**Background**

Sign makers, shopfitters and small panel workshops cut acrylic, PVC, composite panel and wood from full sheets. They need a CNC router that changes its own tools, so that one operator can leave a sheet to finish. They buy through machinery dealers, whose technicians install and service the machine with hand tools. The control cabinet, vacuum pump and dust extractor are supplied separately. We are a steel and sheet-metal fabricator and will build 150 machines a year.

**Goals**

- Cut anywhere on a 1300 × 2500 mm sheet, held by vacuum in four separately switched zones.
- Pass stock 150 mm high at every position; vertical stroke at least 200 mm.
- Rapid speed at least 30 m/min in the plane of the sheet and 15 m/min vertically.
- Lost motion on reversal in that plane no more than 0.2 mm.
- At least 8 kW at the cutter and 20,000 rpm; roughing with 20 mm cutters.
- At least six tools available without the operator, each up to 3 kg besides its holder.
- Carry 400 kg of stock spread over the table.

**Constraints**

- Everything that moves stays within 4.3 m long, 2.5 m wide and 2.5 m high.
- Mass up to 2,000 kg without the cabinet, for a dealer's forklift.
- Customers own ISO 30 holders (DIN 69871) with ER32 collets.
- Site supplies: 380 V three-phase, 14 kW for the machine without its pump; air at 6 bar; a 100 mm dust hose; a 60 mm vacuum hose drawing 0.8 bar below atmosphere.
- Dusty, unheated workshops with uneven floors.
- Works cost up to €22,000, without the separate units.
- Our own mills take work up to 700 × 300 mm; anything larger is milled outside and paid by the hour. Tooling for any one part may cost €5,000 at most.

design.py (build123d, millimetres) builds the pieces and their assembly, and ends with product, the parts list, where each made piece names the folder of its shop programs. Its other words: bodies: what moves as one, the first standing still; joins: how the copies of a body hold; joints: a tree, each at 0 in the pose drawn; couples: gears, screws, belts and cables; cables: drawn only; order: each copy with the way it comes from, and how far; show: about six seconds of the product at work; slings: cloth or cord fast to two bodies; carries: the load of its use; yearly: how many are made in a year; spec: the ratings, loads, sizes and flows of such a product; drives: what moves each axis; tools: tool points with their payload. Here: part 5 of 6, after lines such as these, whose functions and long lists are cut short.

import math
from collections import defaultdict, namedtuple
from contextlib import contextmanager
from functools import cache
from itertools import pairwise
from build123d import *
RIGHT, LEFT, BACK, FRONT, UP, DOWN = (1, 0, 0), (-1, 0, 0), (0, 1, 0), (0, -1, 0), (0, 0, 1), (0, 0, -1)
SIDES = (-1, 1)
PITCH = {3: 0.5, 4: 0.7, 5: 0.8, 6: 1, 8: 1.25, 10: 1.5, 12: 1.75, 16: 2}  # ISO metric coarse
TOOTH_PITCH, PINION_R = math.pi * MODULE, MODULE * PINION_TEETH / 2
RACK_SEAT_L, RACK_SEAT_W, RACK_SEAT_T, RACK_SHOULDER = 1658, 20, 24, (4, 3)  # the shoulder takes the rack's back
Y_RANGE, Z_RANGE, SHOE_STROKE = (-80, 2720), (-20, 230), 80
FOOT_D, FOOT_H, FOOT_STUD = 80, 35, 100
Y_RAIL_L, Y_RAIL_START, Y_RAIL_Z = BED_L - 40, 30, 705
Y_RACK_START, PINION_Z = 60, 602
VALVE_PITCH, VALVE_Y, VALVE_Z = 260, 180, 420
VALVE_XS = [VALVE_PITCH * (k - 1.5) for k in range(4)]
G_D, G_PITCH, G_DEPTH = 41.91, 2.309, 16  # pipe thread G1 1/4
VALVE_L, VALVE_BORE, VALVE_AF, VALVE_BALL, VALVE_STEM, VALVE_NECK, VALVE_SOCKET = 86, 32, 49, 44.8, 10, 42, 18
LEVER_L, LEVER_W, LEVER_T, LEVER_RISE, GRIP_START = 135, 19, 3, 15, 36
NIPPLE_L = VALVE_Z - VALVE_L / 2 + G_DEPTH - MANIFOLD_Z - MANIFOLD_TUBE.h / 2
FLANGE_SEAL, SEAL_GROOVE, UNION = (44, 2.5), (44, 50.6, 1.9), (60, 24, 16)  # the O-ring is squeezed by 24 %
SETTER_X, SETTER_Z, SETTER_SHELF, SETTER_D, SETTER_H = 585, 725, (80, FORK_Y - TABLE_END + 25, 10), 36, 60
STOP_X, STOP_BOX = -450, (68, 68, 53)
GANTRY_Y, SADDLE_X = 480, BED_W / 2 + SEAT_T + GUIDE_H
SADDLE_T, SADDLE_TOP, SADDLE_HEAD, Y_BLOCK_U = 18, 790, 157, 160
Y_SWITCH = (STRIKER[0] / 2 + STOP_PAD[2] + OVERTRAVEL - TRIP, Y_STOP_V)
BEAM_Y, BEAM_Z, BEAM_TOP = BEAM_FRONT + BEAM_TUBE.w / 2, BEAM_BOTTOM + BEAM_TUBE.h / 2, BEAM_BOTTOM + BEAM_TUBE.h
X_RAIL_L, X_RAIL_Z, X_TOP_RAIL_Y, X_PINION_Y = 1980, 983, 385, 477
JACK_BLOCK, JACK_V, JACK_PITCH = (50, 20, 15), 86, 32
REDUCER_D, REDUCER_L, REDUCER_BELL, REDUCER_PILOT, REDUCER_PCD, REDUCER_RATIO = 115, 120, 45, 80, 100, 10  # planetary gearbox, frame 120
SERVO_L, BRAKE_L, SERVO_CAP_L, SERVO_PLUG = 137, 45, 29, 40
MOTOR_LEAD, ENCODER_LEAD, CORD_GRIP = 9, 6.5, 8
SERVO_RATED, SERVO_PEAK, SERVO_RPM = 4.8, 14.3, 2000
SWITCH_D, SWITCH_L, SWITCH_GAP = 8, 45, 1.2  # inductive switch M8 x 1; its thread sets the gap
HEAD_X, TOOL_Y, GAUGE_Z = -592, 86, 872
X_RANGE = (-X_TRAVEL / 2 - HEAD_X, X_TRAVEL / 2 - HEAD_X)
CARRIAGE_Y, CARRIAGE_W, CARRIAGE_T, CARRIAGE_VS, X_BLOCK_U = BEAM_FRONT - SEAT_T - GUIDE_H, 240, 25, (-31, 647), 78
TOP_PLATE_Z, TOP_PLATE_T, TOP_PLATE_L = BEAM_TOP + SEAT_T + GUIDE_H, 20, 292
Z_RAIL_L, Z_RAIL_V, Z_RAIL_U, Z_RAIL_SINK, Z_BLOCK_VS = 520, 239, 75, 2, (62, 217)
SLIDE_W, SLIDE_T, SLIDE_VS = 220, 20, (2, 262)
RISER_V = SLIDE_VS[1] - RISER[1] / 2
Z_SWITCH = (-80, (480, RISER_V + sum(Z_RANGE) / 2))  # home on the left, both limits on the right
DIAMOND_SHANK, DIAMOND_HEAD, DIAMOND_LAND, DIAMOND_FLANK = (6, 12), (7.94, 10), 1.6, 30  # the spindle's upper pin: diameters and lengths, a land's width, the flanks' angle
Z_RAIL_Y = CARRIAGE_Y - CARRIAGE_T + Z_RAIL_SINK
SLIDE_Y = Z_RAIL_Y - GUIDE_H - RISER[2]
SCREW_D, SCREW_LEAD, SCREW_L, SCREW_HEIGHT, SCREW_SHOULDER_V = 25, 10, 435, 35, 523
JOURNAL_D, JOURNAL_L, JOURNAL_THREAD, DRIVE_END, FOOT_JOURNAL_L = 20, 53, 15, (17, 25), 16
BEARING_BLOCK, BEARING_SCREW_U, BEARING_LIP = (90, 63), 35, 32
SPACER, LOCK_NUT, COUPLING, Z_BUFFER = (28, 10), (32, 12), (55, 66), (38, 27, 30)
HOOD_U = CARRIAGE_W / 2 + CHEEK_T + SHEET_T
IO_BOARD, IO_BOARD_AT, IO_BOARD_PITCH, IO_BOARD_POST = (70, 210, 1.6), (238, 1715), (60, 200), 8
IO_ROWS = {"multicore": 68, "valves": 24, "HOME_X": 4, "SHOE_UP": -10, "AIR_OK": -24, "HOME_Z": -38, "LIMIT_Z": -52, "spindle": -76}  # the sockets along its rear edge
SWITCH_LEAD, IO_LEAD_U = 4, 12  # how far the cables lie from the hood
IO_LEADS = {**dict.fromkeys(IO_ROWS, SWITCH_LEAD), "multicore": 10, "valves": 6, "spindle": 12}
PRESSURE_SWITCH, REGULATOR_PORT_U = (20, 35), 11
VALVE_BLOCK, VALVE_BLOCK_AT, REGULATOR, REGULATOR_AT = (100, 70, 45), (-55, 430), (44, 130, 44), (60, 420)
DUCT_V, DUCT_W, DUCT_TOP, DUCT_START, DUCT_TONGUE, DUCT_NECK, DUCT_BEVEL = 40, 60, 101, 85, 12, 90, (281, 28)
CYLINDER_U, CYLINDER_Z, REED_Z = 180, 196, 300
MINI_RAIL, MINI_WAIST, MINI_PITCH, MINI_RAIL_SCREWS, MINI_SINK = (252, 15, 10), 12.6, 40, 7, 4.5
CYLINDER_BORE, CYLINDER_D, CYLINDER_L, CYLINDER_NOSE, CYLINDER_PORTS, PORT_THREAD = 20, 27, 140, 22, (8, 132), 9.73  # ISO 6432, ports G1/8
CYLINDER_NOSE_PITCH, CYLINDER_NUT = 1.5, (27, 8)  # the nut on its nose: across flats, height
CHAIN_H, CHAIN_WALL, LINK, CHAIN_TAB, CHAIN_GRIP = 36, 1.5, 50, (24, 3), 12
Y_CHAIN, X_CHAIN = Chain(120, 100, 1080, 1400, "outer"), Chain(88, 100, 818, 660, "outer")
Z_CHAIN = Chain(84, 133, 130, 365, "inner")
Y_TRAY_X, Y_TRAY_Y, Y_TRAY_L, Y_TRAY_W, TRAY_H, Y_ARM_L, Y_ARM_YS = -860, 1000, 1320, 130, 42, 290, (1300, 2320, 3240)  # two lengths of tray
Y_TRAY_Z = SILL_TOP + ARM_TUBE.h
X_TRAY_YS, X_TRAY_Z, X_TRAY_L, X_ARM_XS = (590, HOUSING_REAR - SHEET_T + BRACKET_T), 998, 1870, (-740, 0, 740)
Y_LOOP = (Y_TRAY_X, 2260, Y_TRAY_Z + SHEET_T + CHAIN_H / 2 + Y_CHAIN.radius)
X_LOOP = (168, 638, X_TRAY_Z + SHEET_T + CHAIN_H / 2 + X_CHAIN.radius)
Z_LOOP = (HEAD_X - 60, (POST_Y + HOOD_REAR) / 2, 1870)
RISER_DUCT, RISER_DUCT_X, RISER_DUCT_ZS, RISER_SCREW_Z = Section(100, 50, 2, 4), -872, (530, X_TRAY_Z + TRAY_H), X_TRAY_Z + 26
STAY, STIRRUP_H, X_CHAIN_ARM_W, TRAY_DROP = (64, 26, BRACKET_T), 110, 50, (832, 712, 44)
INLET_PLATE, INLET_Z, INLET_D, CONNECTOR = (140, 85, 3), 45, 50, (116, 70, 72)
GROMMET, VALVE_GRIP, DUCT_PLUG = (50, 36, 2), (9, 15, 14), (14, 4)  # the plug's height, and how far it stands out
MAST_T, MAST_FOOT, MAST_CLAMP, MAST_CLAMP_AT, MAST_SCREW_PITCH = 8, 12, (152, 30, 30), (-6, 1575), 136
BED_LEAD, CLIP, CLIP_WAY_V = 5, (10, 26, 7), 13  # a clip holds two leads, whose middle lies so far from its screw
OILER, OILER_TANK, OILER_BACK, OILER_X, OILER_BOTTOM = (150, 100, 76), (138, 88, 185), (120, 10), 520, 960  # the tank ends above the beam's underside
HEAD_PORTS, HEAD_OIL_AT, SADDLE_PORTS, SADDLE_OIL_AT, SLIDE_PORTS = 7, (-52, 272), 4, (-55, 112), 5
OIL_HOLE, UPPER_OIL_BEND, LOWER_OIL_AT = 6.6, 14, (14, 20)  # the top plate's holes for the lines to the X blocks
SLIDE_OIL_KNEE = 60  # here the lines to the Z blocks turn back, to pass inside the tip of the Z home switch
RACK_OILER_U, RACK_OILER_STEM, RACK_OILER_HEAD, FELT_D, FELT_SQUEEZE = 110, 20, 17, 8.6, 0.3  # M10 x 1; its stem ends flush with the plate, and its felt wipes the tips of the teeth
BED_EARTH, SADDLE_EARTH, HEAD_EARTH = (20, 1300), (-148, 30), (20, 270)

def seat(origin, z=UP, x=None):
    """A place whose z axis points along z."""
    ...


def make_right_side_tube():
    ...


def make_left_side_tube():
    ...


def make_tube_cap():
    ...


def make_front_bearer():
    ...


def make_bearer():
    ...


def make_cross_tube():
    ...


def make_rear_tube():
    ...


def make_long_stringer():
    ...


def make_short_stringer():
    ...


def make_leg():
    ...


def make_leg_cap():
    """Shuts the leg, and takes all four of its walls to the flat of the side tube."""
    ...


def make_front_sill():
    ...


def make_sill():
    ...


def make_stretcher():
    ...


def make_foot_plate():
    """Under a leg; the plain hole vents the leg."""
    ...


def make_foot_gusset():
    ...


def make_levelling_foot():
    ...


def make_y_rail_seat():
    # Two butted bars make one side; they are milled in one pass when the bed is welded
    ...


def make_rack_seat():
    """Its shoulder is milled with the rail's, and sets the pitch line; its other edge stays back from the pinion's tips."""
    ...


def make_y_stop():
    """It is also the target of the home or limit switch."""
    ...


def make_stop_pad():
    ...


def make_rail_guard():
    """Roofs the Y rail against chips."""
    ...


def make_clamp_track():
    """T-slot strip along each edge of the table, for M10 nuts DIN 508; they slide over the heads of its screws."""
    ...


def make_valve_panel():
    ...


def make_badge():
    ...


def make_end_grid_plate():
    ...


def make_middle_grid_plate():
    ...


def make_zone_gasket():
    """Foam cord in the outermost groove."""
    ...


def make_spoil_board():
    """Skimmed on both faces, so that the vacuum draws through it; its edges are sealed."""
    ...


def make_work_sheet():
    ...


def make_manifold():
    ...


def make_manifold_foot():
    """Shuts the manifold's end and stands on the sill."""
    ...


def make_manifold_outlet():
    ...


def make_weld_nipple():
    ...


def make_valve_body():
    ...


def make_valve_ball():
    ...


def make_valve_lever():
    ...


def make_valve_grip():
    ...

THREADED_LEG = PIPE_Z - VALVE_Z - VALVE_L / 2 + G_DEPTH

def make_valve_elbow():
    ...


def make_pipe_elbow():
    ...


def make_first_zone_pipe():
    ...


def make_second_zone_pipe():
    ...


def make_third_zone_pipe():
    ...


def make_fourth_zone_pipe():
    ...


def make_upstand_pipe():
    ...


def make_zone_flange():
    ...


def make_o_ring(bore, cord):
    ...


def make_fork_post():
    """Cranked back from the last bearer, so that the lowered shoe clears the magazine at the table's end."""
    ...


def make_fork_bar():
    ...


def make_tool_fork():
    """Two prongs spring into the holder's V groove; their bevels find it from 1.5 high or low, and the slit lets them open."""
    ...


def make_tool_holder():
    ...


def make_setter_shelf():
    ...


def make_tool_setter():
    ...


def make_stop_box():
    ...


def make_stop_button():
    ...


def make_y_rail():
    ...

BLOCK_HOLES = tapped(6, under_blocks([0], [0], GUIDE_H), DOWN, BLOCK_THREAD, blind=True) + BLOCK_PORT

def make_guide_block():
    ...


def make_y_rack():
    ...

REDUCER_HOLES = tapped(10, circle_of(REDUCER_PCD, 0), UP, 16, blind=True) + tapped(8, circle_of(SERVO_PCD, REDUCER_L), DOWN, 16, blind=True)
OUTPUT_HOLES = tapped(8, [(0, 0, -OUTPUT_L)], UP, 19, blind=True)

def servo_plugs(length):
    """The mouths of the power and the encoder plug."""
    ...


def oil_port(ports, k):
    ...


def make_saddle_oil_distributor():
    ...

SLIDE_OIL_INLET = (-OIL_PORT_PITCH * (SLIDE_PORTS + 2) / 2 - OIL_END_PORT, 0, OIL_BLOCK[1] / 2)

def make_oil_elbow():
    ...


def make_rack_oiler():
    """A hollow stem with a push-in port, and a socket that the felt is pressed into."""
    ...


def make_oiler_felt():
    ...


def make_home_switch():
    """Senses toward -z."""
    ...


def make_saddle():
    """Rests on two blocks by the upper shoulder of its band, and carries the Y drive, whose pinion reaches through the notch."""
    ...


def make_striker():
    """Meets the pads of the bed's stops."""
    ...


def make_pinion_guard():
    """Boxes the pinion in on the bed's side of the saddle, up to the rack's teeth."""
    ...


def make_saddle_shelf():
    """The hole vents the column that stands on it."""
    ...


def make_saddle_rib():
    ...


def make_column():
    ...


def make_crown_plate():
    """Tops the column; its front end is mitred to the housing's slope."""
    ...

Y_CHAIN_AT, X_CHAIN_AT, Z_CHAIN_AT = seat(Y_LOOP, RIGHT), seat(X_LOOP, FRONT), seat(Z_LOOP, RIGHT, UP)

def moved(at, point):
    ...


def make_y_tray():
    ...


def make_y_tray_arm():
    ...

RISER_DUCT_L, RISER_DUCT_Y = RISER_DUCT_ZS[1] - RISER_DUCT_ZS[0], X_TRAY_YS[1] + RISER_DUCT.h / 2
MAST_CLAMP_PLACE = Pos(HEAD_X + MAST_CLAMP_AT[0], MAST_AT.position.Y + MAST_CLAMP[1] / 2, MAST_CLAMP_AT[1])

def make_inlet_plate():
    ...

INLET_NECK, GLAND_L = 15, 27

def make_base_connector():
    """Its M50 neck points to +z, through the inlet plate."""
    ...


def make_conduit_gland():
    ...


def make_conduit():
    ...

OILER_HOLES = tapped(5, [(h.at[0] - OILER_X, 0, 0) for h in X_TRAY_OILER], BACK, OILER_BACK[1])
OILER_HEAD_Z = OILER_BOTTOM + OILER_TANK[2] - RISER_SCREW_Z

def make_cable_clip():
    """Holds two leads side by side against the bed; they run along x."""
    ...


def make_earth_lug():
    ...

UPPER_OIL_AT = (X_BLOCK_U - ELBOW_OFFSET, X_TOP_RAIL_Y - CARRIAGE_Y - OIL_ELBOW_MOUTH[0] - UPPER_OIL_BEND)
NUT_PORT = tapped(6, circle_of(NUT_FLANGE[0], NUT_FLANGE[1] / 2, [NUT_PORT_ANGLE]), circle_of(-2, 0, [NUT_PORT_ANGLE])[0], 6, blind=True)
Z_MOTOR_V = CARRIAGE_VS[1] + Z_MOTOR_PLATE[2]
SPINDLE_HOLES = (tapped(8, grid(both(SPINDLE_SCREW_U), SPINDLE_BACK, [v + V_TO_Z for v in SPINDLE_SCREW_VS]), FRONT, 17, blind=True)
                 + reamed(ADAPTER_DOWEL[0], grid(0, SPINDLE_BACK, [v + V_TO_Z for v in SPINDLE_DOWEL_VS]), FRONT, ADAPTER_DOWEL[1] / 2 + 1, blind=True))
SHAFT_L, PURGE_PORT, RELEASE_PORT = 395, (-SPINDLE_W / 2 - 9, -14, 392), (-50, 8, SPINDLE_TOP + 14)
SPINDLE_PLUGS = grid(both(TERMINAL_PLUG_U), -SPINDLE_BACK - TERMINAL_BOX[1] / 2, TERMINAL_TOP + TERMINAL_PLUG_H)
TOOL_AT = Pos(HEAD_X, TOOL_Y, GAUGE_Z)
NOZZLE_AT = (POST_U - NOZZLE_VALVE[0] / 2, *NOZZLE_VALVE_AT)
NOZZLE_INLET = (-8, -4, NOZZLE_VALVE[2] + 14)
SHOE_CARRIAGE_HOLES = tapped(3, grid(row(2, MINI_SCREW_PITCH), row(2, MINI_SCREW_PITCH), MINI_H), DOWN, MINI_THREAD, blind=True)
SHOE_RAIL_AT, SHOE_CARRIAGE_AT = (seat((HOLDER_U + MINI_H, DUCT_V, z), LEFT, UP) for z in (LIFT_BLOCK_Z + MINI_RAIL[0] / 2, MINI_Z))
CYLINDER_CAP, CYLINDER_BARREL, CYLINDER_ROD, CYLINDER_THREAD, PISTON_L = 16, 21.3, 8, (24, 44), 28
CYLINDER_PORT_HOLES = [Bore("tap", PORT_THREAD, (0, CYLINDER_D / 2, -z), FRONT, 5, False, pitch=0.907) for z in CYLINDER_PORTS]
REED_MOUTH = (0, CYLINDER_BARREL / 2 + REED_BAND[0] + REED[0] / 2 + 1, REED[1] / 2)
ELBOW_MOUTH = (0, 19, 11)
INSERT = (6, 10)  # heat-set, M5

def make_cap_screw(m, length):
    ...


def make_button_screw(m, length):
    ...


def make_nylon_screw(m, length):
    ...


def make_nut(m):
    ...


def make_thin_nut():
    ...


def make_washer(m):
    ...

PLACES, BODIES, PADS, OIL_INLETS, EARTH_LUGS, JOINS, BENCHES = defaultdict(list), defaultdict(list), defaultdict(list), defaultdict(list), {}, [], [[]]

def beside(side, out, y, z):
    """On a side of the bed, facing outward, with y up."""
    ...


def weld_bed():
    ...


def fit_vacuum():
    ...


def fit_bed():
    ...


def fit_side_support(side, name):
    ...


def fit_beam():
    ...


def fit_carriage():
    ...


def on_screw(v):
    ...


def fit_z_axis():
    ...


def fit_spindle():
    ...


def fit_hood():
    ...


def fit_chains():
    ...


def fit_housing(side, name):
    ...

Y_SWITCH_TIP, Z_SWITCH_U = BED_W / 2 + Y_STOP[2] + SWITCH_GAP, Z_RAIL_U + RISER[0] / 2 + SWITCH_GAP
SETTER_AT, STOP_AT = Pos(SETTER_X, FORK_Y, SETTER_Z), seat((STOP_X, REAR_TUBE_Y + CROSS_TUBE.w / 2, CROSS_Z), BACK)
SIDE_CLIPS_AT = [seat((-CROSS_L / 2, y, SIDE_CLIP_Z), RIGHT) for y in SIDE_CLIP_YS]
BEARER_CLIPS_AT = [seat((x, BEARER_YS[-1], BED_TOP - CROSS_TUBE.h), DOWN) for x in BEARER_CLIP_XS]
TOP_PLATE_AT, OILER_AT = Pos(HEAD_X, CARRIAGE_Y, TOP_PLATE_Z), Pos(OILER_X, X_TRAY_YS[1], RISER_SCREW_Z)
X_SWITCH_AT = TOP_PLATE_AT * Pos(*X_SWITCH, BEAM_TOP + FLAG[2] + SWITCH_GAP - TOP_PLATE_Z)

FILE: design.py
VALVE_BLOCK_PLACE, REGULATOR_PLACE = (seat((HEAD_X + u, CARRIAGE_Y, X_RAIL_Z + v), BACK, LEFT) for u, v in (VALVE_BLOCK_AT, REGULATOR_AT))
VALVE_GRIP_AT = VALVE_BLOCK_PLACE * Pos(-VALVE_GRIP[0], VALVE_GRIP[1], VALVE_BLOCK[2])
PRESSURE_SWITCH_AT = REGULATOR_PLACE * Pos(-REGULATOR_PORT_U, 0, REGULATOR[2])
HEAD_OIL_PLACE, SLIDE_OIL_PLACE = TOP_PLATE_AT * Pos(*HEAD_OIL_AT, TOP_PLATE_T), Pos(HEAD_X, SLIDE_Y - SLIDE_T / 2, X_RAIL_Z + SLIDE_VS[1])
Z_MOTOR_AT = on_screw(Z_MOTOR_V) * Rot(0, 0, 90)
CYLINDER_AT = TOOL_AT * Pos(CYLINDER_U, DUCT_V, CYLINDER_Z) * Rot(180, 0, 0)
REED_AT = TOOL_AT * Pos(CYLINDER_U, DUCT_V, REED_Z)

ELBOWS = [seat(moved(CYLINDER_AT, port.at), FRONT) for port in CYLINDER_PORT_HOLES]

weld_bed()
fit_vacuum()
fit_bed()
DRIVES = [fit_side_support(-1, "left"), fit_side_support(1, "right")]
fit_beam()
DRIVES.append(fit_carriage())
fit_z_axis()
fit_spindle()
fit_hood()
fit_chains()
fit_housing(-1, "Left")
fit_housing(1, "Right")


# ================================================================ cables and air lines
BLACK, AIR_LINE, OIL_LINE, EARTH = "black rubber", "#2b6fd6 plastic", "clear", "#9bbf2a plastic"


def cable(d, finish, *legs):
    """Through the corners of each (body, corners); a bend has four diameters' radius unless its corner gives one."""
    nodes = [(body, Vector(*p[:3]), p[3] if len(p) > 3 else 4 * d) for body, corners in legs for p in corners]
    ways = [(b[1] - a[1]).normalized() for a, b in pairwise(nodes)]
    through = []
    for (body, corner, radius), before, after in zip(nodes, [ways[0], *ways], [*ways, ways[-1]]):
        back = radius * math.tan(math.radians(before.get_angle(after)) / 2)
        for point, way in ((corner - before * back, before), (corner + after * back, after)):
            if not through or (point - Vector(through[-1][1])).length > 1:
                through.append([body, [round(v, 1) for v in point], [round(v, 3) for v in way]])
    return {"d": d, "finish": finish, "through": through}


def in_chain(chain, at, lane, fixed, moving):
    """The legs through a carrier; lane is (across, outward) from its middle."""
    across, r = lane[0], chain.radius + lane[1]
    return [(fixed, [moved(at, (-chain.fixed, -r, across)), (*moved(at, (r, -r, across)), r)]), (moving, [(*moved(at, (r, r, across)), r), moved(at, (-chain.moving, r, across))])]


def head(*points):
    """Points whose x is taken from the head's middle."""
    return [(HEAD_X + u, *rest) for u, *rest in points]


def from_bed(lane):
    """From the base connector through the Y chain."""
    x, z = Y_TRAY_X + lane[0], Y_LOOP[2] - Y_CHAIN.radius - lane[1]
    y, level = Y_TRAY_Y + CONNECTOR[1], Y_TRAY_Z + INLET_Z - 10 - lane[1]
    start = Y_TRAY_X + 0.9 * lane[0]
    return [("bed", [(start, y, level), (start, y + 22, level), (x, y + 85, z)]), *in_chain(Y_CHAIN, Y_CHAIN_AT, lane, "bed", "gantry")]


def to_beam(lane):
    """And up the riser duct; two more numbers in lane give a thick cable its own place in the duct, and the height of its bend above it."""
    back, rise = lane[2:] or (lane[1], 90 + lane[1])
    x, y = Y_TRAY_X + lane[0], RISER_DUCT_Y + back
    return [*from_bed(lane), ("gantry", [(x, y, Y_LOOP[2] + Y_CHAIN.radius + lane[1]), (x, y, RISER_DUCT_ZS[1] + rise)])]


def to_carriage(lead, lane, rise):
    """Into the X chain and out of it, to turn upward at u = rise."""
    y = X_LOOP[1] - lane[0]
    return [*lead, ("gantry", [(X_LOOP[0] - X_CHAIN.fixed - 90, y, X_LOOP[2] - X_CHAIN.radius - lane[1])]), *in_chain(X_CHAIN, X_CHAIN_AT, lane, "gantry", "carriage"),
            ("carriage", head((rise, y, X_LOOP[2] + X_CHAIN.radius + lane[1])))]


def to_slide(lane, z):
    """Up into the Z chain from a corner at height z."""
    return [("carriage", [(Z_LOOP[0] + lane[0], Z_LOOP[1] + Z_CHAIN.radius + lane[1], z)]), *in_chain(Z_CHAIN, Z_CHAIN_AT, lane, "carriage", "slide")]


def out_of_chain(lane, z):
    return Z_LOOP[0] + lane[0], Z_LOOP[1] - Z_CHAIN.radius - lane[1], z


def into(point, way, lead):
    """The last two corners: square into a plug that faces that way."""
    return [tuple(Vector(point) + Vector(way) * lead), point]


def down_right(lane, dx, dy):
    """Along the X tray and down its hole."""
    y, z = TRAY_DROP[1] + dy, X_TRAY_Z + 22
    return [*to_beam(lane), ("gantry", [(X_LOOP[0] - X_CHAIN.fixed - 90, y, z), (TRAY_DROP[0] + dx, y, z + 20), (TRAY_DROP[0] + dx, y, PINION_Z + 75 + dy)])]


def to_board(name, lead=115):
    """Through the cable strip to its plug on the head board."""
    return into((HEAD_X + HOOD_U + IO_LEAD_U, IO_BOARD_AT[0] + IO_BOARD[0] / 2, IO_BOARD_AT[1] + IO_ROWS[name]), BACK, lead)


def up_mast(first, lane, u, top, aside=0):
    """To the head, and up through the clamp on its mast at u, to a corner at height top; aside takes it round the chain arm."""
    y, z = MAST_CLAMP_PLACE.position.Y, MAST_CLAMP_AT[1]
    return [*to_carriage(to_beam(first), lane, u - aside), ("carriage", head((u - aside, X_LOOP[1] - lane[0], z - 225), (u, y, z - 60), (u, y, top)))]


LEFT_PLUGS, RIGHT_PLUGS, X_PLUGS = (drive["plugs"] for drive in DRIVES)
Z_PLUGS = [moved(Z_MOTOR_AT, p) for p in servo_plugs(SERVO_L + BRAKE_L)]
POWER_PLUG, SIGNAL_PLUG = (moved(TOOL_AT, p) for p in SPINDLE_PLUGS)
VALVE_TOP = X_RAIL_Z + VALVE_BLOCK_AT[1] + VALVE_BLOCK[1] / 2
REGULATOR_Z, REGULATOR_INLET_U, Y_SWITCH_Z = X_RAIL_Z + REGULATOR_AT[1], REGULATOR_AT[0] - REGULATOR_PORT_U, PINION_Z + Y_SWITCH[1]
Y_SWITCH_X = Y_SWITCH_TIP + SWITCH_L
LOW_RUN = Y_LOOP[2] + Y_CHAIN.radius


def air_line(valve, lane, *corners, finish=BLACK):
    """From one of the head's valves through the Z chain."""
    u = VALVE_BLOCK_AT[0] + valve
    return cable(6, finish, ("carriage", head((u, CARRIAGE_Y + 22, VALVE_TOP), (u, CARRIAGE_Y + 22, VALVE_TOP + 120))), *to_slide(lane, VALVE_TOP + 220), ("slide", [out_of_chain(lane, 1478), *corners]))


def bed_lead(lane, *corners, finish=BLACK):
    """From its last corner forward along the left side tube, and down under the gantry's way to the base connector."""
    (x, _, z), y = corners[-1], Y_TRAY_Y + 130 + lane
    return cable(BED_LEAD, finish, ("bed", [*corners, (x, y, z), (x, y, 480), (Y_TRAY_X + 45 - lane, y, 305), (Y_TRAY_X + 45 - lane, Y_TRAY_Y + CONNECTOR[1], 305)]))


def in_clip(at, side):
    """Where one of its two leads passes a clip."""
    return Vector(moved(at, (0, CLIP_WAY_V + side * BED_LEAD / 2, BED_LEAD / 2)))


def from_oiler(side, height, depth=OILER[1] / 2 - 20):
    return into(moved(OILER_AT, (side * OILER[0] / 2, depth, OILER_HEAD_Z + height)), (side, 0, 0), 50)[::-1]


def oil_line(body, at, ports, k, height, *corners):
    """From a port of the distributor at at, by that height above its foot; the bends are as tight as the tube allows."""
    port = oil_port(ports, k)
    return cable(4, OIL_LINE, (body, [(*p, UPPER_OIL_BEND - 1) for p in (moved(at, port), moved(at, (*port[:2], height)), *corners)]))


def head_oil(k, lane, height, inlet, hole):
    """From the head's distributor round the X reducer, and down through the top plate to a block's elbow."""
    u, v = math.copysign(hole[0], lane), hole[1]
    across = [(lane, HEAD_OIL_AT[1], TOP_PLATE_T + height)] * (lane > 0)
    corners = [moved(TOP_PLATE_AT, p) for p in (*across, (lane, v + 40, 58), (u, v, 58))]
    down = [(*corners[-1][:2], inlet[2])] if inlet[2] > BEAM_TOP else [(*corners[-1][:2], BEAM_TOP), (*inlet[:2], inlet[2] + 60)]
    return oil_line("carriage", HEAD_OIL_PLACE, HEAD_PORTS, k, height, *corners, *down, inlet)


def saddle_oil(side, *corners):
    """Down a hole of the X tray to a saddle's distributor, and from that to its two blocks and its rack."""
    at, out, n = beside(side, SADDLE_X + SADDLE_T, GANTRY_Y, PINION_Z) * Pos(*SADDLE_OIL_AT), (side, 0, 0), SIDES.index(side)
    level = lambda point, height: (side * (SADDLE_X + SADDLE_T + height), *point[1:])
    port = moved(at, oil_port(SADDLE_PORTS, 1))
    feed = [*corners, (*corners[-1][:2], port[2]), level((0, corners[-1][1] - 60, port[2]), 85), level(port, 85), port]
    uses = ((0, 46, OIL_INLETS["Y rail"][2 * n]), (3, 46, OIL_INLETS["Y rail"][2 * n + 1]))
    rack = OIL_INLETS["Y rack"][n]
    return [cable(4, OIL_LINE, ("gantry", feed)), *(oil_line("gantry", at, SADDLE_PORTS, k, height, level(inlet, height), inlet) for k, height, inlet in uses),
            oil_line("gantry", at, SADDLE_PORTS, 2, 60, level((0, rack[1], PINION_Z + JACK_V), 60), level(rack, 60), rack)]


def slide_oil(k, height, inlet, back=0):
    """From the slide's distributor aslant over a riser, and down beside it to a Z block; back takes it round the line to the upper block."""
    (knee, x), top = (HEAD_X + math.copysign(u, inlet[0] - HEAD_X) for u in (SLIDE_OIL_KNEE, SLIDE_W / 2)), SLIDE_OIL_PLACE.position
    dodge = [(x, inlet[1] + back, inlet[2] + 45), (x, inlet[1], inlet[2] + 22)] * bool(back)
    return oil_line("slide", SLIDE_OIL_PLACE, SLIDE_PORTS, k, height, (knee, top.Y, top.Z + height), (x, inlet[1] + back, top.Z + height), *dodge, (x, *inlet[1:]), inlet)


NUT_INLET, SLIDE_INLET = OIL_INLETS["Ball nut"][0], moved(SLIDE_OIL_PLACE, SLIDE_OIL_INLET)
NUT_LINE_X, X_RACK_INLET = HEAD_X + BEARING_BLOCK[0] / 2 + 6, OIL_INLETS["X rack"][0]
STOP_MOUTH, SETTER_MOUTH = moved(STOP_AT, (0, STOP_BOX[1] / 2, STOP_BOX[2] / 2)), moved(SETTER_AT, (0, SETTER_D / 2, 22))
STOP_RUN, SETTER_RUN, SETTER_CROSSING = in_clip(SIDE_CLIPS_AT[0], -1), in_clip(SIDE_CLIPS_AT[0], 1), in_clip(BEARER_CLIPS_AT[0], -1)

CABLES = [
    # left Y motor, its encoder, its home switch and the rear limit switch
    *(cable(d, BLACK, *from_bed(lane), ("gantry", [(Y_TRAY_X + lane[0], y, LOW_RUN + lane[1]), (Y_TRAY_X + lane[0], y, PINION_Z + 30), *into(plug, BACK, y - plug[1])]))
      for d, lane, y, plug in ((MOTOR_LEAD, (40, 8), 660, LEFT_PLUGS[0]), (ENCODER_LEAD, (40, -8), 645, LEFT_PLUGS[1]))),
    cable(4, BLACK, *from_bed((50, 0)), ("gantry", [(Y_TRAY_X + 50, 680, LOW_RUN), (Y_TRAY_X + 50, 680, Y_SWITCH_Z + 20), (-Y_SWITCH_X - 57, 600, Y_SWITCH_Z + 20),
                                                    *into((-Y_SWITCH_X, GANTRY_Y - Y_SWITCH[0], Y_SWITCH_Z), LEFT, 57)])),
    cable(4, BLACK, *from_bed((54, -9)), ("gantry", [(Y_TRAY_X + 54, 668, LOW_RUN - 9), (Y_TRAY_X + 54, 668, 520), (-Y_SWITCH_X - 22, 674, 560),
                                                     (-Y_SWITCH_X - 22, GANTRY_Y + Y_SWITCH[0], Y_SWITCH_Z - 30), *into((-Y_SWITCH_X, GANTRY_Y + Y_SWITCH[0], Y_SWITCH_Z), LEFT, 22)])),
    # right Y motor, its encoder and its home switch
    cable(MOTOR_LEAD, BLACK, *down_right((-8, 8), 0, -11), ("gantry", into(RIGHT_PLUGS[0], BACK, 65))),
    cable(ENCODER_LEAD, BLACK, *down_right((-8, -8), 0, 2), ("gantry", into(RIGHT_PLUGS[1], BACK, 80))),
    cable(4, BLACK, *down_right((5, -8), 0, 11), ("gantry", [(Y_SWITCH_X + 57, 600, Y_SWITCH_Z + 20), *into((Y_SWITCH_X, GANTRY_Y - Y_SWITCH[0], Y_SWITCH_Z), RIGHT, 57)])),
    # X motor and encoder
    cable(MOTOR_LEAD, BLACK, *to_carriage(to_beam((-34, 8)), (-15, 8), 0), ("carriage", into(X_PLUGS[0], BACK, 71))),
    cable(ENCODER_LEAD, BLACK, *to_carriage(to_beam((-34, -8)), (-15, -8), -16), ("carriage", [(HEAD_X - 16, X_LOOP[1] + 15, 1420), *into(X_PLUGS[1], BACK, 90)])),
    # Z motor with its brake, and encoder
    cable(MOTOR_LEAD, BLACK, *up_mast((-21, 8), (-2, 8), 18, 1680), ("carriage", into(Z_PLUGS[0], BACK, 90))),
    cable(ENCODER_LEAD, BLACK, *up_mast((-21, -8), (-2, -8), -28, 1700), ("carriage", into(Z_PLUGS[1], BACK, 90))),
    # spindle power, and its fan and sensors
    cable(14, BLACK, *up_mast((-49, 5, -6, 140), (-30, 5), -60, 1655), *to_slide((0, 7), 1655), ("slide", [out_of_chain((0, 7), 1472), *into(POWER_PLUG, UP, 85)])),
    cable(IO_LEADS["spindle"], BLACK, ("carriage", to_board("spindle")[::-1]), *to_slide((17, 7), IO_BOARD_AT[1] + IO_ROWS["spindle"]),
          ("slide", [out_of_chain((17, 7), 1478), *into(SIGNAL_PLUG, UP, 85)])),
    # head board, and from it the valves and the five switches
    cable(IO_LEADS["multicore"], BLACK, *up_mast((18, 8), (11, 8), 32, 1660, 10), ("carriage", to_board("multicore"))),
    cable(IO_LEADS["valves"], BLACK, ("carriage", [*into(moved(VALVE_GRIP_AT, (0, 0, VALVE_GRIP[2])), BACK, 26)[::-1], *head((VALVE_BLOCK_AT[0] + VALVE_GRIP[0], 375, 1540), (60, 440, 1680)),
                                                   *to_board("valves")])),
    cable(SWITCH_LEAD, BLACK, ("carriage", [*into(moved(X_SWITCH_AT, (0, 0, SWITCH_L)), UP, 300)[::-1], *head((100, 480, 1650)), *to_board("HOME_X", 135)])),
    *(cable(SWITCH_LEAD, BLACK,
            ("carriage", [*head(*((s * (Z_SWITCH_U + SWITCH_L + out), CARRIAGE_Y + Z_SWITCH[0], z) for out, z in ((0, X_RAIL_Z + v), (18, X_RAIL_Z + v), *rise)),
                                (s * (Z_SWITCH_U + SWITCH_L - 8), 385, 1478), (s * 100, y, 1490), (s * 100, y, 1600)), *to_board(name, lead)]))
      for s, v, rise, y, name, lead in zip(SIDES, Z_SWITCH[1], ((), ((18, 1463),)), (405, 415), ("HOME_Z", "LIMIT_Z"), (145, 120))),
    cable(SWITCH_LEAD, BLACK, ("carriage", [*into(moved(PRESSURE_SWITCH_AT, (0, 0, PRESSURE_SWITCH[1])), BACK, 25)[::-1], *head((71, 394, 1540), (75, 440, 1640)), *to_board("AIR_OK", 155)])),
    cable(SWITCH_LEAD, BLACK, ("carriage", to_board("SHOE_UP", 85)[::-1]), *to_slide((31, 8), IO_BOARD_AT[1] + IO_ROWS["SHOE_UP"]),
          ("slide", [out_of_chain((31, 8), 1488), *head((4, 96, 1484), (67, 98, 1476), (152, 96, 1424)), *into(moved(REED_AT, REED_MOUTH), UP, 90)])),
    # air: to the regulator, to the valves, and on to the drawbar, the taper purge, the shoe's cylinder and the nozzle
    cable(8, AIR_LINE, *up_mast((5, 8), (24, 8), REGULATOR_INLET_U, 1630, 17), ("carriage", [*head((REGULATOR_INLET_U, 378, 1600)),
                                                                                      *into((HEAD_X + REGULATOR_INLET_U, CARRIAGE_Y + REGULATOR[2], REGULATOR_Z), BACK, 44)])),
    cable(8, AIR_LINE, ("carriage", head((REGULATOR_AT[0] - REGULATOR[0] / 2, CARRIAGE_Y + 22, REGULATOR_Z), (VALVE_BLOCK_AT[0] + VALVE_BLOCK[0] / 2 - 14, CARRIAGE_Y + 22, REGULATOR_Z)))),
    air_line(-9, (-8, -8), *into(moved(TOOL_AT, RELEASE_PORT), UP, 35)),
    air_line(-18, (-20, -8), *into(moved(TOOL_AT, PURGE_PORT), UP, 150), finish="white plastic"),
    air_line(9, (22, -8), *head((67, 80, 1448), (150, 70, 1398), (CYLINDER_U, 84, 1300), (CYLINDER_U, 84, 1170)), *into(moved(ELBOWS[0], ELBOW_MOUTH), UP, 40)),
    air_line(27, (32, -8), *head((67, 88, 1454), (152, 78, 1404)), *into(moved(ELBOWS[1], ELBOW_MOUTH), UP, 60)),
    air_line(-27, (-32, -8), *head((-135, 86, 1418, 70), (-345, 105, 1365, 75), (-300, 130, 1235, 110)), *into(moved(TOOL_AT * Pos(NOZZLE_AT), NOZZLE_INLET), UP, 35)),
    # lubricator: its supply, and the oil for all twelve blocks, the three racks and the ball nut
    cable(5, BLACK, *to_beam((18, -8)), ("gantry", [(X_LOOP[0] - X_CHAIN.fixed - 150, X_TRAY_YS[1] - 12, 1100), (X_LOOP[0] - X_CHAIN.fixed - 90, X_TRAY_YS[1] - 12, X_TRAY_Z + 10),
                                                    (OILER_X - 260, X_TRAY_YS[1] - 12, X_TRAY_Z + 10), (OILER_X - 190, X_TRAY_YS[1] - 12, 1120), *from_oiler(-1, 20, OILER[1] / 2)[::-1]])),
    cable(4, OIL_LINE, *to_carriage([("gantry", [*from_oiler(-1, 60), (OILER_X - 190, 692, 1190), (OILER_X - 330, 692, X_TRAY_Z + 6),
                                                *((X_LOOP[0] - X_CHAIN.fixed - 140, y, X_TRAY_Z + 6) for y in (692, X_LOOP[1] - 11))])], (11, -8), -44),
          ("carriage", [(HEAD_X - 44, X_LOOP[1] - 11, 1345), *into(moved(HEAD_OIL_PLACE, oil_port(HEAD_PORTS, 3)), UP, 40)])),
    *(head_oil(k, lane, height, OIL_INLETS["X rail"][n], hole)
      for k, lane, height, n, hole in ((1, -80, 52, 0, LOWER_OIL_AT), (2, -68, 52, 2, UPPER_OIL_AT), (5, 80, 56, 1, LOWER_OIL_AT), (6, 68, 46, 3, UPPER_OIL_AT))),
    oil_line("carriage", HEAD_OIL_PLACE, HEAD_PORTS, 4, 66, *((X_RACK_INLET[0], y, HEAD_OIL_PLACE.position.Z + 66) for y in (HEAD_OIL_PLACE.position.Y, X_RACK_INLET[1])), X_RACK_INLET),
    cable(4, OIL_LINE, ("carriage", into(moved(HEAD_OIL_PLACE, oil_port(HEAD_PORTS, 0)), UP, 262)[::-1]), *to_slide((-20, 8), 1567),
          ("slide", [out_of_chain((-20, 8), 1478), *head((-88, 74, 1440), (-88, 120, 1400), (-88, 140, 1240), (-88, *SLIDE_INLET[1:])), SLIDE_INLET])),
    *(slide_oil(k, height, OIL_INLETS["Z rail"][n], back) for k, height, n, back in ((1, 54, 0, 13), (0, 45, 1, 0), (2, 62, 2, 13), (3, 53, 3, 0))),
    oil_line("slide", SLIDE_OIL_PLACE, SLIDE_PORTS, 4, 44, moved(SLIDE_OIL_PLACE, (NUT_LINE_X - HEAD_X + 7, 0, 44)),
             *((NUT_LINE_X, NUT_INLET[1], NUT_INLET[2] + rise) for rise in (40, 17)), *into(NUT_INLET, UP, 6)),
    *saddle_oil(-1, *from_oiler(-1, 40), (OILER_X - 190, TRAY_DROP[1], 1160), (OILER_X - 300, TRAY_DROP[1], X_TRAY_Z + 8), (-TRAY_DROP[0], TRAY_DROP[1], X_TRAY_Z + 8)),
    *saddle_oil(1, *from_oiler(1, 40), (OILER_X + 220, TRAY_DROP[1], 1130), (TRAY_DROP[0] + 11, TRAY_DROP[1], 1084)),
    # earth: bed, gantry and carriage each have a lead of their own
    bed_lead(14, *into(EARTH_LUGS["bed"], LEFT, 20)[::-1], finish=EARTH),
    cable(5, EARTH, *from_bed((29, -8)), ("gantry", [(Y_TRAY_X + 29, 700, LOW_RUN - 8), (Y_TRAY_X + 29, 700, 560), *into(EARTH_LUGS["gantry"], BACK, 45)])),
    cable(5, EARTH, *to_carriage(to_beam((29, 8)), (24, -8), HEAD_EARTH[0]), ("carriage", into(EARTH_LUGS["carriage"], BACK, 34))),
    # stop button and tool setter
    bed_lead(7, STOP_MOUTH, *((x, STOP_MOUTH[1], STOP_RUN.Z) for x in (STOP_X, STOP_RUN.X))),
    bed_lead(0, *into(SETTER_MOUTH, BACK, 60)[::-1], *((SETTER_X, y, SETTER_CROSSING.Z) for y in (SETTER_MOUTH[1] + 60, SETTER_CROSSING.Y)),
             tuple(SETTER_CROSSING + Vector(LEFT) * 50), (SETTER_RUN.X, SETTER_CROSSING.Y, SETTER_RUN.Z)),
]


# ================================================================ what the pieces are
PAINT, ORANGE, BLACKENED, ALUMINIUM = "#32373e paint", "#f26a21 paint", "blackened steel", "aluminium"
STEEL, SHEET, ALLOY = "mild steel S235", "steel DC01", "aluminium 6061-T6"


def made(material, finish, *names, **more):
    return {name: {"folder": name.lower().replace(" ", "_"), "material": material, "finish": finish, **more} for name in names}


def bought(unit, material, finish, **parts):
    """The parts of one unit, each with its grams, or with (grams, threads)."""
    entries = {name.replace("_", " "): value if isinstance(value, tuple) else (value, None) for name, value in parts.items()}
    return {name: {"bought": unit, "material": material, "finish": finish, "grams": grams, **({"threads": threads} if threads else {})} for name, (grams, threads) in entries.items()}


def thread(male, d, pitch, start, way, length):
    return [{"male": male, "d": d, "pitch": pitch, "from": list(start), "to": list(Vector(start) + Vector(way) * length)}]


def female(holes):
    return [t for h in holes if h.kind == "tap" for t in thread(False, h.d, h.pitch, h.at, h.way, h.depth)]


STANDARDS = {"Cap screw": "ISO4762", "Button screw": "ISO7380", "Set screw": "ISO4026", "O-ring": "ORING", "Nut": "ISO4032", "Thin nut": "ISO4035",
             "Washer": "ISO7089", "Dowel": "ISO2338", "Standoff": "STANDOFF", "Clinch nut": "CLINCH"}
GUIDE, VALVE = "profile rail and carriage 25, standard, 26.5 kN", "full-bore brass ball valve DN 32, G1 1/4 female"
GEARBOX, SERVO_MOTOR = "planetary gearbox 120, 10:1, 5 arcmin, with clamp coupling for the motor", "AC servo motor 130, 1 kW 220 V, 4.8 Nm, 17-bit absolute encoder"
SPINDLE, NOZZLE = "spindle motor 9 kW 380 V, 24000 rpm, air-cooled, with ISO 30 drawbar clamp and thermal switch", "air nozzle with needle valve and jointed hose"
CYLINDER, RACK_OILER = "double-acting air cylinder, bore 20, stroke 80, flat end, 188 N at 6 bar, with reed switch 24 V", "felt-tipped oiler M10 x 1, push-in for 4 mm tube"
PIECES = {
    **made(STEEL, PAINT, "Left side tube", "Right side tube", "Tube cap", "Front bearer", "Bearer", "Cross tube", "Rear tube", "Long stringer", "Short stringer", "Leg", "Leg cap", "Front sill", "Sill",
           "Stretcher", "Foot plate", "Foot gusset", "Y rail seat", "X rail seat", "Rack seat", "Y stop", "X stop", "Striker", "Home flag", "Fork post", "Setter shelf",
           "Y tray arm", "X tray arm", "Inlet plate", "Manifold", "Manifold foot", "Manifold outlet", "Saddle", "Saddle shelf", "Saddle rib", "Column", "Crown plate", "Beam", "Diaphragm",
           "Beam pad", "Beam end plate", "Riser duct", "Duct stay", "Chain stirrup", "Chain arm", "Cable mast", "Chain post", "Lift bracket", "Hose guide"),
    **made(STEEL, PAINT, "Weld nipple", threads=thread(True, G_D, G_PITCH, (0, 0, NIPPLE_L), DOWN, G_DEPTH + 4)),
    **made(SHEET, PAINT, "Valve panel", "Y tray", "X tray", "Left housing wrap", "Right housing wrap", "Left housing side", "Right housing side", "Housing return", "Pinion guard",
           "Carriage apron", "Hood", "Hood lid"),
    **made(SHEET, ORANGE, "Side cover", "Cover end"),
    **made(ALLOY, ORANGE, "Badge"),
    **made(STEEL, "black paint", "Bellows frame"),
    **made("stainless steel 304", "stainless steel", "Rail guard"),
    **made("aluminium 6063-T6", ALUMINIUM, "Clamp track"),
    **made(ALLOY, ALUMINIUM, "Fork bar", "Top plate", "Cheek", "Z motor plate", "Nut housing", "Riser", "Slide plate", "Adapter plate", "Cylinder holder"),
    **made(ALLOY, "black anodised", "Carriage plate", "Screw cover", "Lift block", "Shoe lip"),
    **made(STEEL, BLACKENED, "Motor plate", "Jack block", "End washer", "Head bearing block", "Foot bearing block", "Bearing cap", "Bearing spacer"),
    **made("steel C45", BLACKENED, "Pinion"),
    **made("phenolic laminate", "#1d1b1a plastic", "End grid plate", "Middle grid plate"),
    **made("MDF", "#e3cfa4 MDF", "Spoil board"),
    **made("acetal (POM)", "black plastic", "Tool fork", "Hose bush"),
    **made("PVC", "grey plastic", "First zone pipe", "Second zone pipe", "Third zone pipe", "Fourth zone pipe", "Upstand pipe", "Zone flange"),
    **made("PA12", ORANGE, "Shoe ring", "Shoe duct"),
    **made("FR4", "green plastic", "Head board"),
    **bought("machine foot M16, 80 across, 1250 kg", "steel and PA6", "zinc steel", Levelling_foot=(246, thread(True, 16, 2, (0, 0, FOOT_H), UP, FOOT_STUD))),
    **bought(VALVE, "brass", "nickel", Valve_body=(520, [t for s in SIDES for t in thread(False, G_D, G_PITCH, (s * VALVE_L / 2, 0, 0), (-s, 0, 0), VALVE_SOCKET)]),
             Valve_ball=(150, thread(True, 6, 1, (0, 0, VALVE_NECK + LEVER_T), UP, 8))),
    **bought("ball valve lever with grip", "steel", "zinc steel", Valve_lever=65),
    **bought("ball valve lever with grip", "PVC", "#2f8fe0 plastic", Valve_grip=11),
    **bought("PVC-U union elbow 40, socket and male G1 1/4", "PVC", "grey plastic", Valve_elbow=(150, thread(True, G_D, G_PITCH, (0, 0, -THREADED_LEG), UP, G_DEPTH + 4))),
    **bought("PVC-U socket elbow 40", "PVC", "grey plastic", Pipe_elbow=110),
    **bought("closed-cell foam cord 6 x 8.5, spliced to a ring", "foam", "black rubber", Zone_gasket=40),
    **bought(GUIDE, "bearing steel", "steel", Y_rail=round(3.2 * Y_RAIL_L), X_rail=round(3.2 * X_RAIL_L), Z_rail=round(3.2 * Z_RAIL_L), Guide_block=(510, female(BLOCK_HOLES))),
    **bought("gear rack module 2, 24 x 24, hardened and ground", "steel C45", "steel", X_rack=4 * RACK_SEAT_L),
    **bought("gear rack module 2, 24 x 24, hardened and ground, matched pair butted end to end", "steel C45", "steel", Y_rack=8 * RACK_SEAT_L),
    **bought("polyurethane buffer block 40 x 18 x 30, 90 Shore A", "TPU", "black plastic", Stop_pad=26),
    **bought("cheese-head screw M6 x 16 in nylon, ISO 1207", "PA6", "white plastic", Nylon_screw_M6x16=(0.8, thread(True, 6, PITCH[6], (0, 0, 0), DOWN, 16))),
    **bought("split cable entry strip IP54 with eight sealing inserts", "PA6", "black plastic", Cable_clamp_strip=105),
    **bought("self-adhesive closed-cell foam tape 3 thick, cut and spliced", "foam", "black rubber", Cover_seal=4),
    **bought("split cable clamp block for five cables", "PA6", "black plastic", Mast_clamp=140),
    **bought("split rubber cable entry block 96 x 46, punched to suit", "EPDM rubber", "black rubber", Duct_plug=62),
    **bought("grommet for a 44 mm hole in 2 mm sheet", "EPDM rubber", "black rubber", Grommet=6),
    **bought("screw-down clip for two 5 mm leads, M4", "PA6", "black plastic", Cable_clip=1.4),
    **bought("toothed ring terminal M6, 6 mm2", "copper", "nickel", Earth_lug=3),
    **bought("round-ended key 8 x 7 x 40", "steel C45", "steel", Key=16),
    **bought(f"diamond locating pin, hardened and ground, shank {DIAMOND_SHANK[0]} m6 x {DIAMOND_SHANK[1]}, head {DIAMOND_HEAD[0]} (0 / -0.01) x {DIAMOND_HEAD[1]}, lands {DIAMOND_LAND}", "bearing steel", "steel", Diamond_pin=5),
    **bought(GEARBOX, "steel and aluminium", ALUMINIUM, Reducer=(5200, female(REDUCER_HOLES))),
    **bought(GEARBOX, "steel", "steel", Reducer_output=(850, female(OUTPUT_HOLES)), Reducer_input=630),
    **bought(SERVO_MOTOR, "steel and aluminium", "black paint", Servo_motor=5000, Servo_rotor=1700),
    **bought(SERVO_MOTOR + ", spring brake 24 V 20 W", "steel and aluminium", "black paint", Brake_servo_motor=6700, Brake_servo_rotor=1900),
    **bought("inductive switch M8 x 1, 24 V PNP, range 2 mm on any metal", "brass", "nickel", Home_switch=(14, thread(True, SWITCH_D, 1, (0, 0, 1), UP, SWITCH_L - 6))),
    **bought("ball screw and nut 25 x 10, 29 kN, with wipers", "bearing steel", "steel", Ball_screw=(1850, thread(True, JOURNAL_D, 1, (0, 0, JOURNAL_L), DOWN, JOURNAL_THREAD + 2)), Ball_nut=(572, female(NUT_PORT))),
    **bought("angular contact ball bearing 7204, 20 x 47 x 14, sealed, matched for pairing with light preload", "bearing steel", "steel", Fixed_bearing_inner=35, Fixed_bearing_outer=75),
    **{name: {"bought": "BEARING 6004"} for name in ("Floating bearing inner", "Floating bearing outer")},
    **bought("precision lock nut M20 x 1", "steel", BLACKENED, Bearing_nut=(42, thread(False, JOURNAL_D, 1, (0, 0, 0), UP, LOCK_NUT[1]))),
    **bought("retaining ring for a 20 mm shaft, 1.2 thick", "spring steel", BLACKENED, Circlip=1.3),
    **bought("polyurethane buffer ring 38 x 27 x 30", "TPU", "#d9a520 plastic", Screw_buffer=20),
    **bought("backlash-free jaw coupling 55, clamp hubs 17 and 22", "aluminium", ALUMINIUM, Coupling=340),
    **bought(SPINDLE, "aluminium, iron and copper", ALUMINIUM, Spindle_body=(15500, female(SPINDLE_HOLES)), Spindle_fan_cap=400, Spindle_plug=45),
    **bought(SPINDLE, "aluminium and steel", "black paint", Spindle_nose=3200, Spindle_fan_head=3000, Spindle_terminal_box=550),
    **bought(SPINDLE, "steel", BLACKENED, Spindle_shaft=6500),
    **bought("tool holder ISO 30 (DIN 69871) ER32 with pull stud, collet and 6 mm cutter", "steel", BLACKENED, Tool_holder=850),
    **bought("tool length setter 24 V", "stainless steel", "stainless steel", Tool_setter=330),
    **bought("emergency stop button in a box with lugs, two channels", "PC", "yellow plastic", Stop_box=130),
    **bought("emergency stop button in a box with lugs, two channels", "PC", "red plastic", Stop_button=30),
    **bought("modular heavy-duty connector 500 V 40 A, power, signal and air, M50 entry", "aluminium", "dark grey paint", Base_connector=(900, thread(True, INLET_D, 1.5, (0, 0, 0), UP, INLET_NECK))),
    **bought("corrugated conduit 54 with M50 glands", "aluminium", ALUMINIUM, Conduit_gland=(100, thread(False, INLET_D, 1.5, (0, 0, 0), UP, INLET_NECK))),
    **bought("corrugated conduit 54 with M50 glands", "PA6", "black plastic", Conduit=120),
    **bought("electric lubricator 2 l, 24 V 25 W, three outlets, with level switch", "aluminium and PC", "#d8d4c4 plastic", Lubricator=(2300, female(OILER_HOLES))),
    **bought("oil distributor with five metering valves and a through port, push-in for 4 mm tube", "brass", "brass", Head_oil_distributor=300),
    **bought("oil distributor with three metering valves, push-in for 4 mm tube", "brass", "brass", Saddle_oil_distributor=195),
    **bought("oil distributor with five metering valves and an end inlet, push-in for 4 mm tube", "brass", "brass", Slide_oil_distributor=235),
    **bought("push-in elbow M6, 4 mm tube, swivelling, 10 bar", "brass", "nickel", Oil_elbow=(8, thread(True, 6, PITCH[6], (0, 0, 0), DOWN, 5))),
    **bought(RACK_OILER, "brass", "brass", Rack_oiler=(20, thread(True, 10, 1, (0, 0, 0), DOWN, RACK_OILER_STEM))),
    **bought(RACK_OILER, "felt", "#d8d4c4 plastic", Oiler_felt=0.5),
    **bought("valve manifold, four 5/2 solenoid valves 24 V 2.5 W", "aluminium", ALUMINIUM, Valve_block=520, Valve_cord_grip=6),
    **bought("air filter regulator G1/4, 10 bar, with pressure switch 24 V set to 5 bar", "aluminium", ALUMINIUM, Air_regulator=260, Pressure_switch=35),
    **bought(f"profile rail and carriage miniature 15, long, {MINI_RAIL[0]} long, 6.37 kN", "bearing steel", "steel", Shoe_rail=267, Shoe_carriage=(92, female(SHOE_CARRIAGE_HOLES))),
    **bought(CYLINDER, "PA6", "black plastic", Reed_switch=9),
    **bought(CYLINDER, "stainless steel 304 and aluminium", ALUMINIUM,
             Cylinder_body=(160, thread(True, CYLINDER_NOSE, CYLINDER_NOSE_PITCH, (0, 0, 0), UP, 20) + female(CYLINDER_PORT_HOLES)), Cylinder_rod=(77, thread(True, CYLINDER_ROD, PITCH[8], (0, 0, CYLINDER_THREAD[0]), UP, 20))),
    **bought("mounting nut M22 x 1.5, 27 across flats", "steel", "zinc steel", Cylinder_nut=(16, thread(False, CYLINDER_NOSE, CYLINDER_NOSE_PITCH, (0, 0, 0), UP, CYLINDER_NUT[1]))),
    **bought("flow-control elbow G1/8 for 6 mm tube", "brass", "nickel", Air_elbow=(14, thread(True, PORT_THREAD, 0.907, (0, 0, 0), DOWN, 5))),
    **bought(NOZZLE, "aluminium", ALUMINIUM, Nozzle_valve=110),
    **bought(NOZZLE, "acetal", "#2a2fd0 plastic", Nozzle_hose=40),
    **bought(NOZZLE, "acetal", "#f2862a plastic", Nozzle_tip=7),
    **bought("polyurethane dust hose 100 with wire helix", "TPU", "#dde3d3 plastic", Dust_hose=800),
    **bought("worm-drive hose clamp 90-110", "stainless steel", "stainless steel", Hose_clamp=38),

    **bought("pleated way cover, 63 folds, with 21 PVC stiffeners", "fabric", "#17191d plastic", Left_bellows=1020),
    **bought("pleated way cover, 63 folds, with 21 PVC stiffeners, drawn out", "fabric", "#17191d plastic", Right_bellows=1020),
    **{f"{axis} chain": {"bought": f"enclosed drag chain {CHAIN_H} x {chain.width}, radius {chain.radius}, with dividers and strain reliefs", "material": "PA6", "finish": "#23262c plastic", "flexible": True, "grams": grams}
       for axis, chain, grams in (("Y", Y_CHAIN, 2600), ("X", X_CHAIN, 1330), ("Z", Z_CHAIN, 700))},
    "Work sheet": {"bought": "acrylic sheet 3 mm", "material": "acrylic", "finish": "#5d6468 plastic", "prop": True},
    "Insert M5": {"bought": f"INSERT M5x{INSERT[1]}"},
    **{name: {"bought": f"{STANDARDS[kind]} {size}"} for name in PLACES for kind, _, size in [name.rpartition(" ")] if kind in STANDARDS and size[-1].isdigit()},
}

# ================================================================ how it moves
PINION_RATIO = math.degrees(1 / PINION_R)
RACK_FORCE = 0.9 * REDUCER_RATIO * 1000 / PINION_R  # newtons for each N m of the motor
RACK_SPEED = SERVO_RPM / 60 / REDUCER_RATIO * 2 * math.pi * PINION_R
SCREW_FORCE = 0.9 * 2000 * math.pi / SCREW_LEAD
DRIVE_AXES = [("Y", RIGHT, PINION_RATIO, "Y rack-1"), ("Y", RIGHT, PINION_RATIO, "Y rack-2"), ("X", UP, -PINION_RATIO, "X rack-1")]


def joint(name, kind, on, moves, at, axis, **more):
    return {"name": name, "type": kind, "on": on, "moves": moves, "at": list(at), "axis": list(axis), **more}


JOINTS = [
    joint("Y", "slide", "bed", "gantry", (0, GANTRY_Y, Y_RAIL_Z), BACK, range=list(Y_RANGE), after={"Z": 150}),
    joint("X", "slide", "gantry", "carriage", (HEAD_X, CARRIAGE_Y, X_RAIL_Z), RIGHT, range=list(X_RANGE)),
    # At the bottom of Z the cutter stands 7 deep in the spoil board, so that it can cut through the work and skim the board; the board's nylon screws lie deeper
    joint("Z", "slide", "carriage", "slide", (HEAD_X, Z_RAIL_Y, X_RAIL_Z + RISER_V), UP, range=list(Z_RANGE)),
    joint("Z screw", "hinge", "carriage", "Z screw", on_screw(SCREW_SHOULDER_V).position, UP),
    joint("spindle", "hinge", "slide", "spindle", TOOL_AT.position, UP),
    joint("shoe", "slide", "slide", "shoe", (TOOL_AT * SHOE_CARRIAGE_AT).position, DOWN, range=[0, SHOE_STROKE]),
    *(joint(f"{drive['name']} {part}", "hinge", drive["on"], f"{drive['name']} {part}", drive["at"], axis) for drive, (_, axis, _, _) in zip(DRIVES, DRIVE_AXES) for part in ("pinion", "rotor")),
    *(joint(f"valve {k}", "hinge", "bed", f"valve {k}", (x, VALVE_Y, VALVE_Z), BACK, range=[0, 90] if k == 1 else [-90, 0], holds_by=[f"Valve ball-{k}", f"Valve body-{k}"]) for k, x in enumerate(VALVE_XS, 1)),
]
COUPLES = [
    *({"follows": f"{drive['name']} pinion", "drive": axis, "ratio": ratio, "between": [drive["pinion"], rack]} for drive, (axis, _, ratio, rack) in zip(DRIVES, DRIVE_AXES)),
    *({"follows": f"{drive['name']} rotor", "drive": f"{drive['name']} pinion", "ratio": REDUCER_RATIO, "between": drive["gears"], "unit": True} for drive in DRIVES),
    {"follows": "Z screw", "drive": "Z", "ratio": -360 / SCREW_LEAD, "between": ["Ball screw-1", "Ball nut-1"], "unit": True},
]


def move(seconds, **joints):
    return {"move": joints, "seconds": seconds}


def placed(name, piece):
    return [at * piece for at in PLACES[name]]


if __name__ == "__main__":
    assembly = Compound(children=[
        *placed("Left side tube", make_left_side_tube()),  # Left side tube
        *placed("Front bearer", make_front_bearer()),  # Front bearer
        *placed("Bearer", make_bearer()),  # Bearer
        *placed("Cross tube", make_cross_tube()),  # Cross tube
        *placed("Rear tube", make_rear_tube()),  # Rear tube
        *placed("Right side tube", make_right_side_tube()),  # Right side tube
        *placed("Short stringer", make_short_stringer()),  # Short stringer
        *placed("Long stringer", make_long_stringer()),  # Long stringer
        *placed("Tube cap", make_tube_cap()),  # Tube cap
        *placed("Leg cap", make_leg_cap()),  # Leg cap
        *placed("Leg", make_leg()),  # Leg
        *placed("Front sill", make_front_sill()),  # Front sill
        *placed("Sill", make_sill()),  # Sill
        *placed("Stretcher", make_stretcher()),  # Stretcher
        *placed("Foot plate", make_foot_plate()),  # Foot plate
        *placed("Foot gusset", make_foot_gusset()),  # Foot gusset
        *placed("Y rail seat", make_y_rail_seat()),  # Y rail seat
        *placed("Rack seat", make_rack_seat()),  # Rack seat
        *placed("Y stop", make_y_stop()),  # Y stop
        *placed("Valve panel", make_valve_panel()),  # Valve panel
        *placed("Fork post", make_fork_post()),  # Fork post
        *placed("Setter shelf", make_setter_shelf()),  # Setter shelf
        *placed("Y tray arm", make_y_tray_arm()),  # Y tray arm
        *placed("Y tray", make_y_tray()),  # Y tray
        *placed("Inlet plate", make_inlet_plate()),  # Inlet plate
        *placed("Levelling foot", make_levelling_foot()),  # Levelling foot
        *placed("Nut M16", make_nut(16)),  # Nut M16
        *placed("Manifold", make_manifold()),  # Manifold
        *placed("Manifold foot", make_manifold_foot()),  # Manifold foot
        *placed("Manifold outlet", make_manifold_outlet()),  # Manifold outlet
        *placed("Weld nipple", make_weld_nipple()),  # Weld nipple
        *placed("Valve body", make_valve_body()),  # Valve body
        *placed("Valve ball", make_valve_ball()),  # Valve ball
        *placed("Valve elbow", make_valve_elbow()),  # Valve elbow
        *placed("Cap screw M6x12", make_cap_screw(6, 12)),  # Cap screw M6x12
        *placed("Valve lever", make_valve_lever()),  # Valve lever
        *placed("Valve grip", make_valve_grip()),  # Valve grip
        *placed("Nut M6", make_nut(6)),  # Nut M6
        *placed("First zone pipe", make_first_zone_pipe()),  # First zone pipe
        *placed("Pipe elbow", make_pipe_elbow()),  # Pipe elbow
        *placed("Upstand pipe", make_upstand_pipe()),  # Upstand pipe
        *placed("End grid plate", make_end_grid_plate()),  # End grid plate
        *placed("O-ring 44x2.5", make_o_ring(*FLANGE_SEAL)),  # O-ring 44x2.5
        *placed("Zone flange", make_zone_flange()),  # Zone flange
        *placed("Cap screw M5x20", make_cap_screw(5, 20)),  # Cap screw M5x20
        *placed("Washer M6", make_washer(6)),  # Washer M6
        *placed("Cap screw M6x25", make_cap_screw(6, 25)),  # Cap screw M6x25
        *placed("Zone gasket", make_zone_gasket()),  # Zone gasket
        *placed("Spoil board", make_spoil_board()),  # Spoil board
        *placed("Nylon screw M6x16", make_nylon_screw(6, 16)),  # Nylon screw M6x16
        *placed("Cap screw M6x20", make_cap_screw(6, 20)),  # Cap screw M6x20
        *placed("Second zone pipe", make_second_zone_pipe()),  # Second zone pipe
        *placed("Middle grid plate", make_middle_grid_plate()),  # Middle grid plate
        *placed("Third zone pipe", make_third_zone_pipe()),  # Third zone pipe
        *placed("Fourth zone pipe", make_fourth_zone_pipe()),  # Fourth zone pipe
        *placed("Y rail", make_y_rail()),  # Y rail
        *placed("Guide block", make_guide_block()),  # Guide block
        *placed("Oil elbow", make_oil_elbow()),  # Oil elbow
        *placed("Y rack", make_y_rack()),  # Y rack
        *placed("Cap screw M6x30", make_cap_screw(6, 30)),  # Cap screw M6x30
        *placed("Stop pad", make_stop_pad()),  # Stop pad
        *placed("Earth lug", make_earth_lug()),  # Earth lug
        *placed("Button screw M6x10", make_button_screw(6, 10)),  # Button screw M6x10
        *placed("Clamp track", make_clamp_track()),  # Clamp track
        *placed("Rail guard", make_rail_guard()),  # Rail guard
        *placed("Badge", make_badge()),  # Badge
        *placed("Button screw M6x16", make_button_screw(6, 16)),  # Button screw M6x16
        *placed("Fork bar", make_fork_bar()),  # Fork bar
        *placed("Cap screw M8x30", make_cap_screw(8, 30)),  # Cap screw M8x30
        *placed("Tool fork", make_tool_fork()),  # Tool fork
        *placed("Tool holder", make_tool_holder()),  # Tool holder
        *placed("Tool setter", make_tool_setter()),  # Tool setter
        *placed("Cap screw M5x16", make_cap_screw(5, 16)),  # Cap screw M5x16
        *placed("Stop box", make_stop_box()),  # Stop box
        *placed("Stop button", make_stop_button()),  # Stop button
        *placed("Cap screw M4x10", make_cap_screw(4, 10)),  # Cap screw M4x10
        *placed("Cable clip", make_cable_clip()),  # Cable clip
        *placed("Base connector", make_base_connector()),  # Base connector
        *placed("Conduit gland", make_conduit_gland()),  # Conduit gland
        *placed("Conduit", make_conduit()),  # Conduit
        *placed("Work sheet", make_work_sheet()),  # Work sheet
        *placed("Saddle", make_saddle()),  # Saddle
        *placed("Saddle shelf", make_saddle_shelf()),  # Saddle shelf
        *placed("Saddle rib", make_saddle_rib()),  # Saddle rib
        *placed("Column", make_column()),  # Column
        *placed("Striker", make_striker()),  # Striker
        *placed("Pinion guard", make_pinion_guard()),  # Pinion guard
        *placed("Crown plate", make_crown_plate()),  # Crown plate
        *placed("Home switch", make_home_switch()),  # Home switch
        *placed("Thin nut M8x1", make_thin_nut()),  # Thin nut M8x1
        *placed("Rack oiler", make_rack_oiler()),  # Rack oiler
        *placed("Oiler felt", make_oiler_felt()),  # Oiler felt
        *placed("Saddle oil distributor", make_saddle_oil_distributor()),  # Saddle oil distributor
        *placed("Cap screw M5x30", make_cap_screw(5, 30)),  # Cap screw M5x30
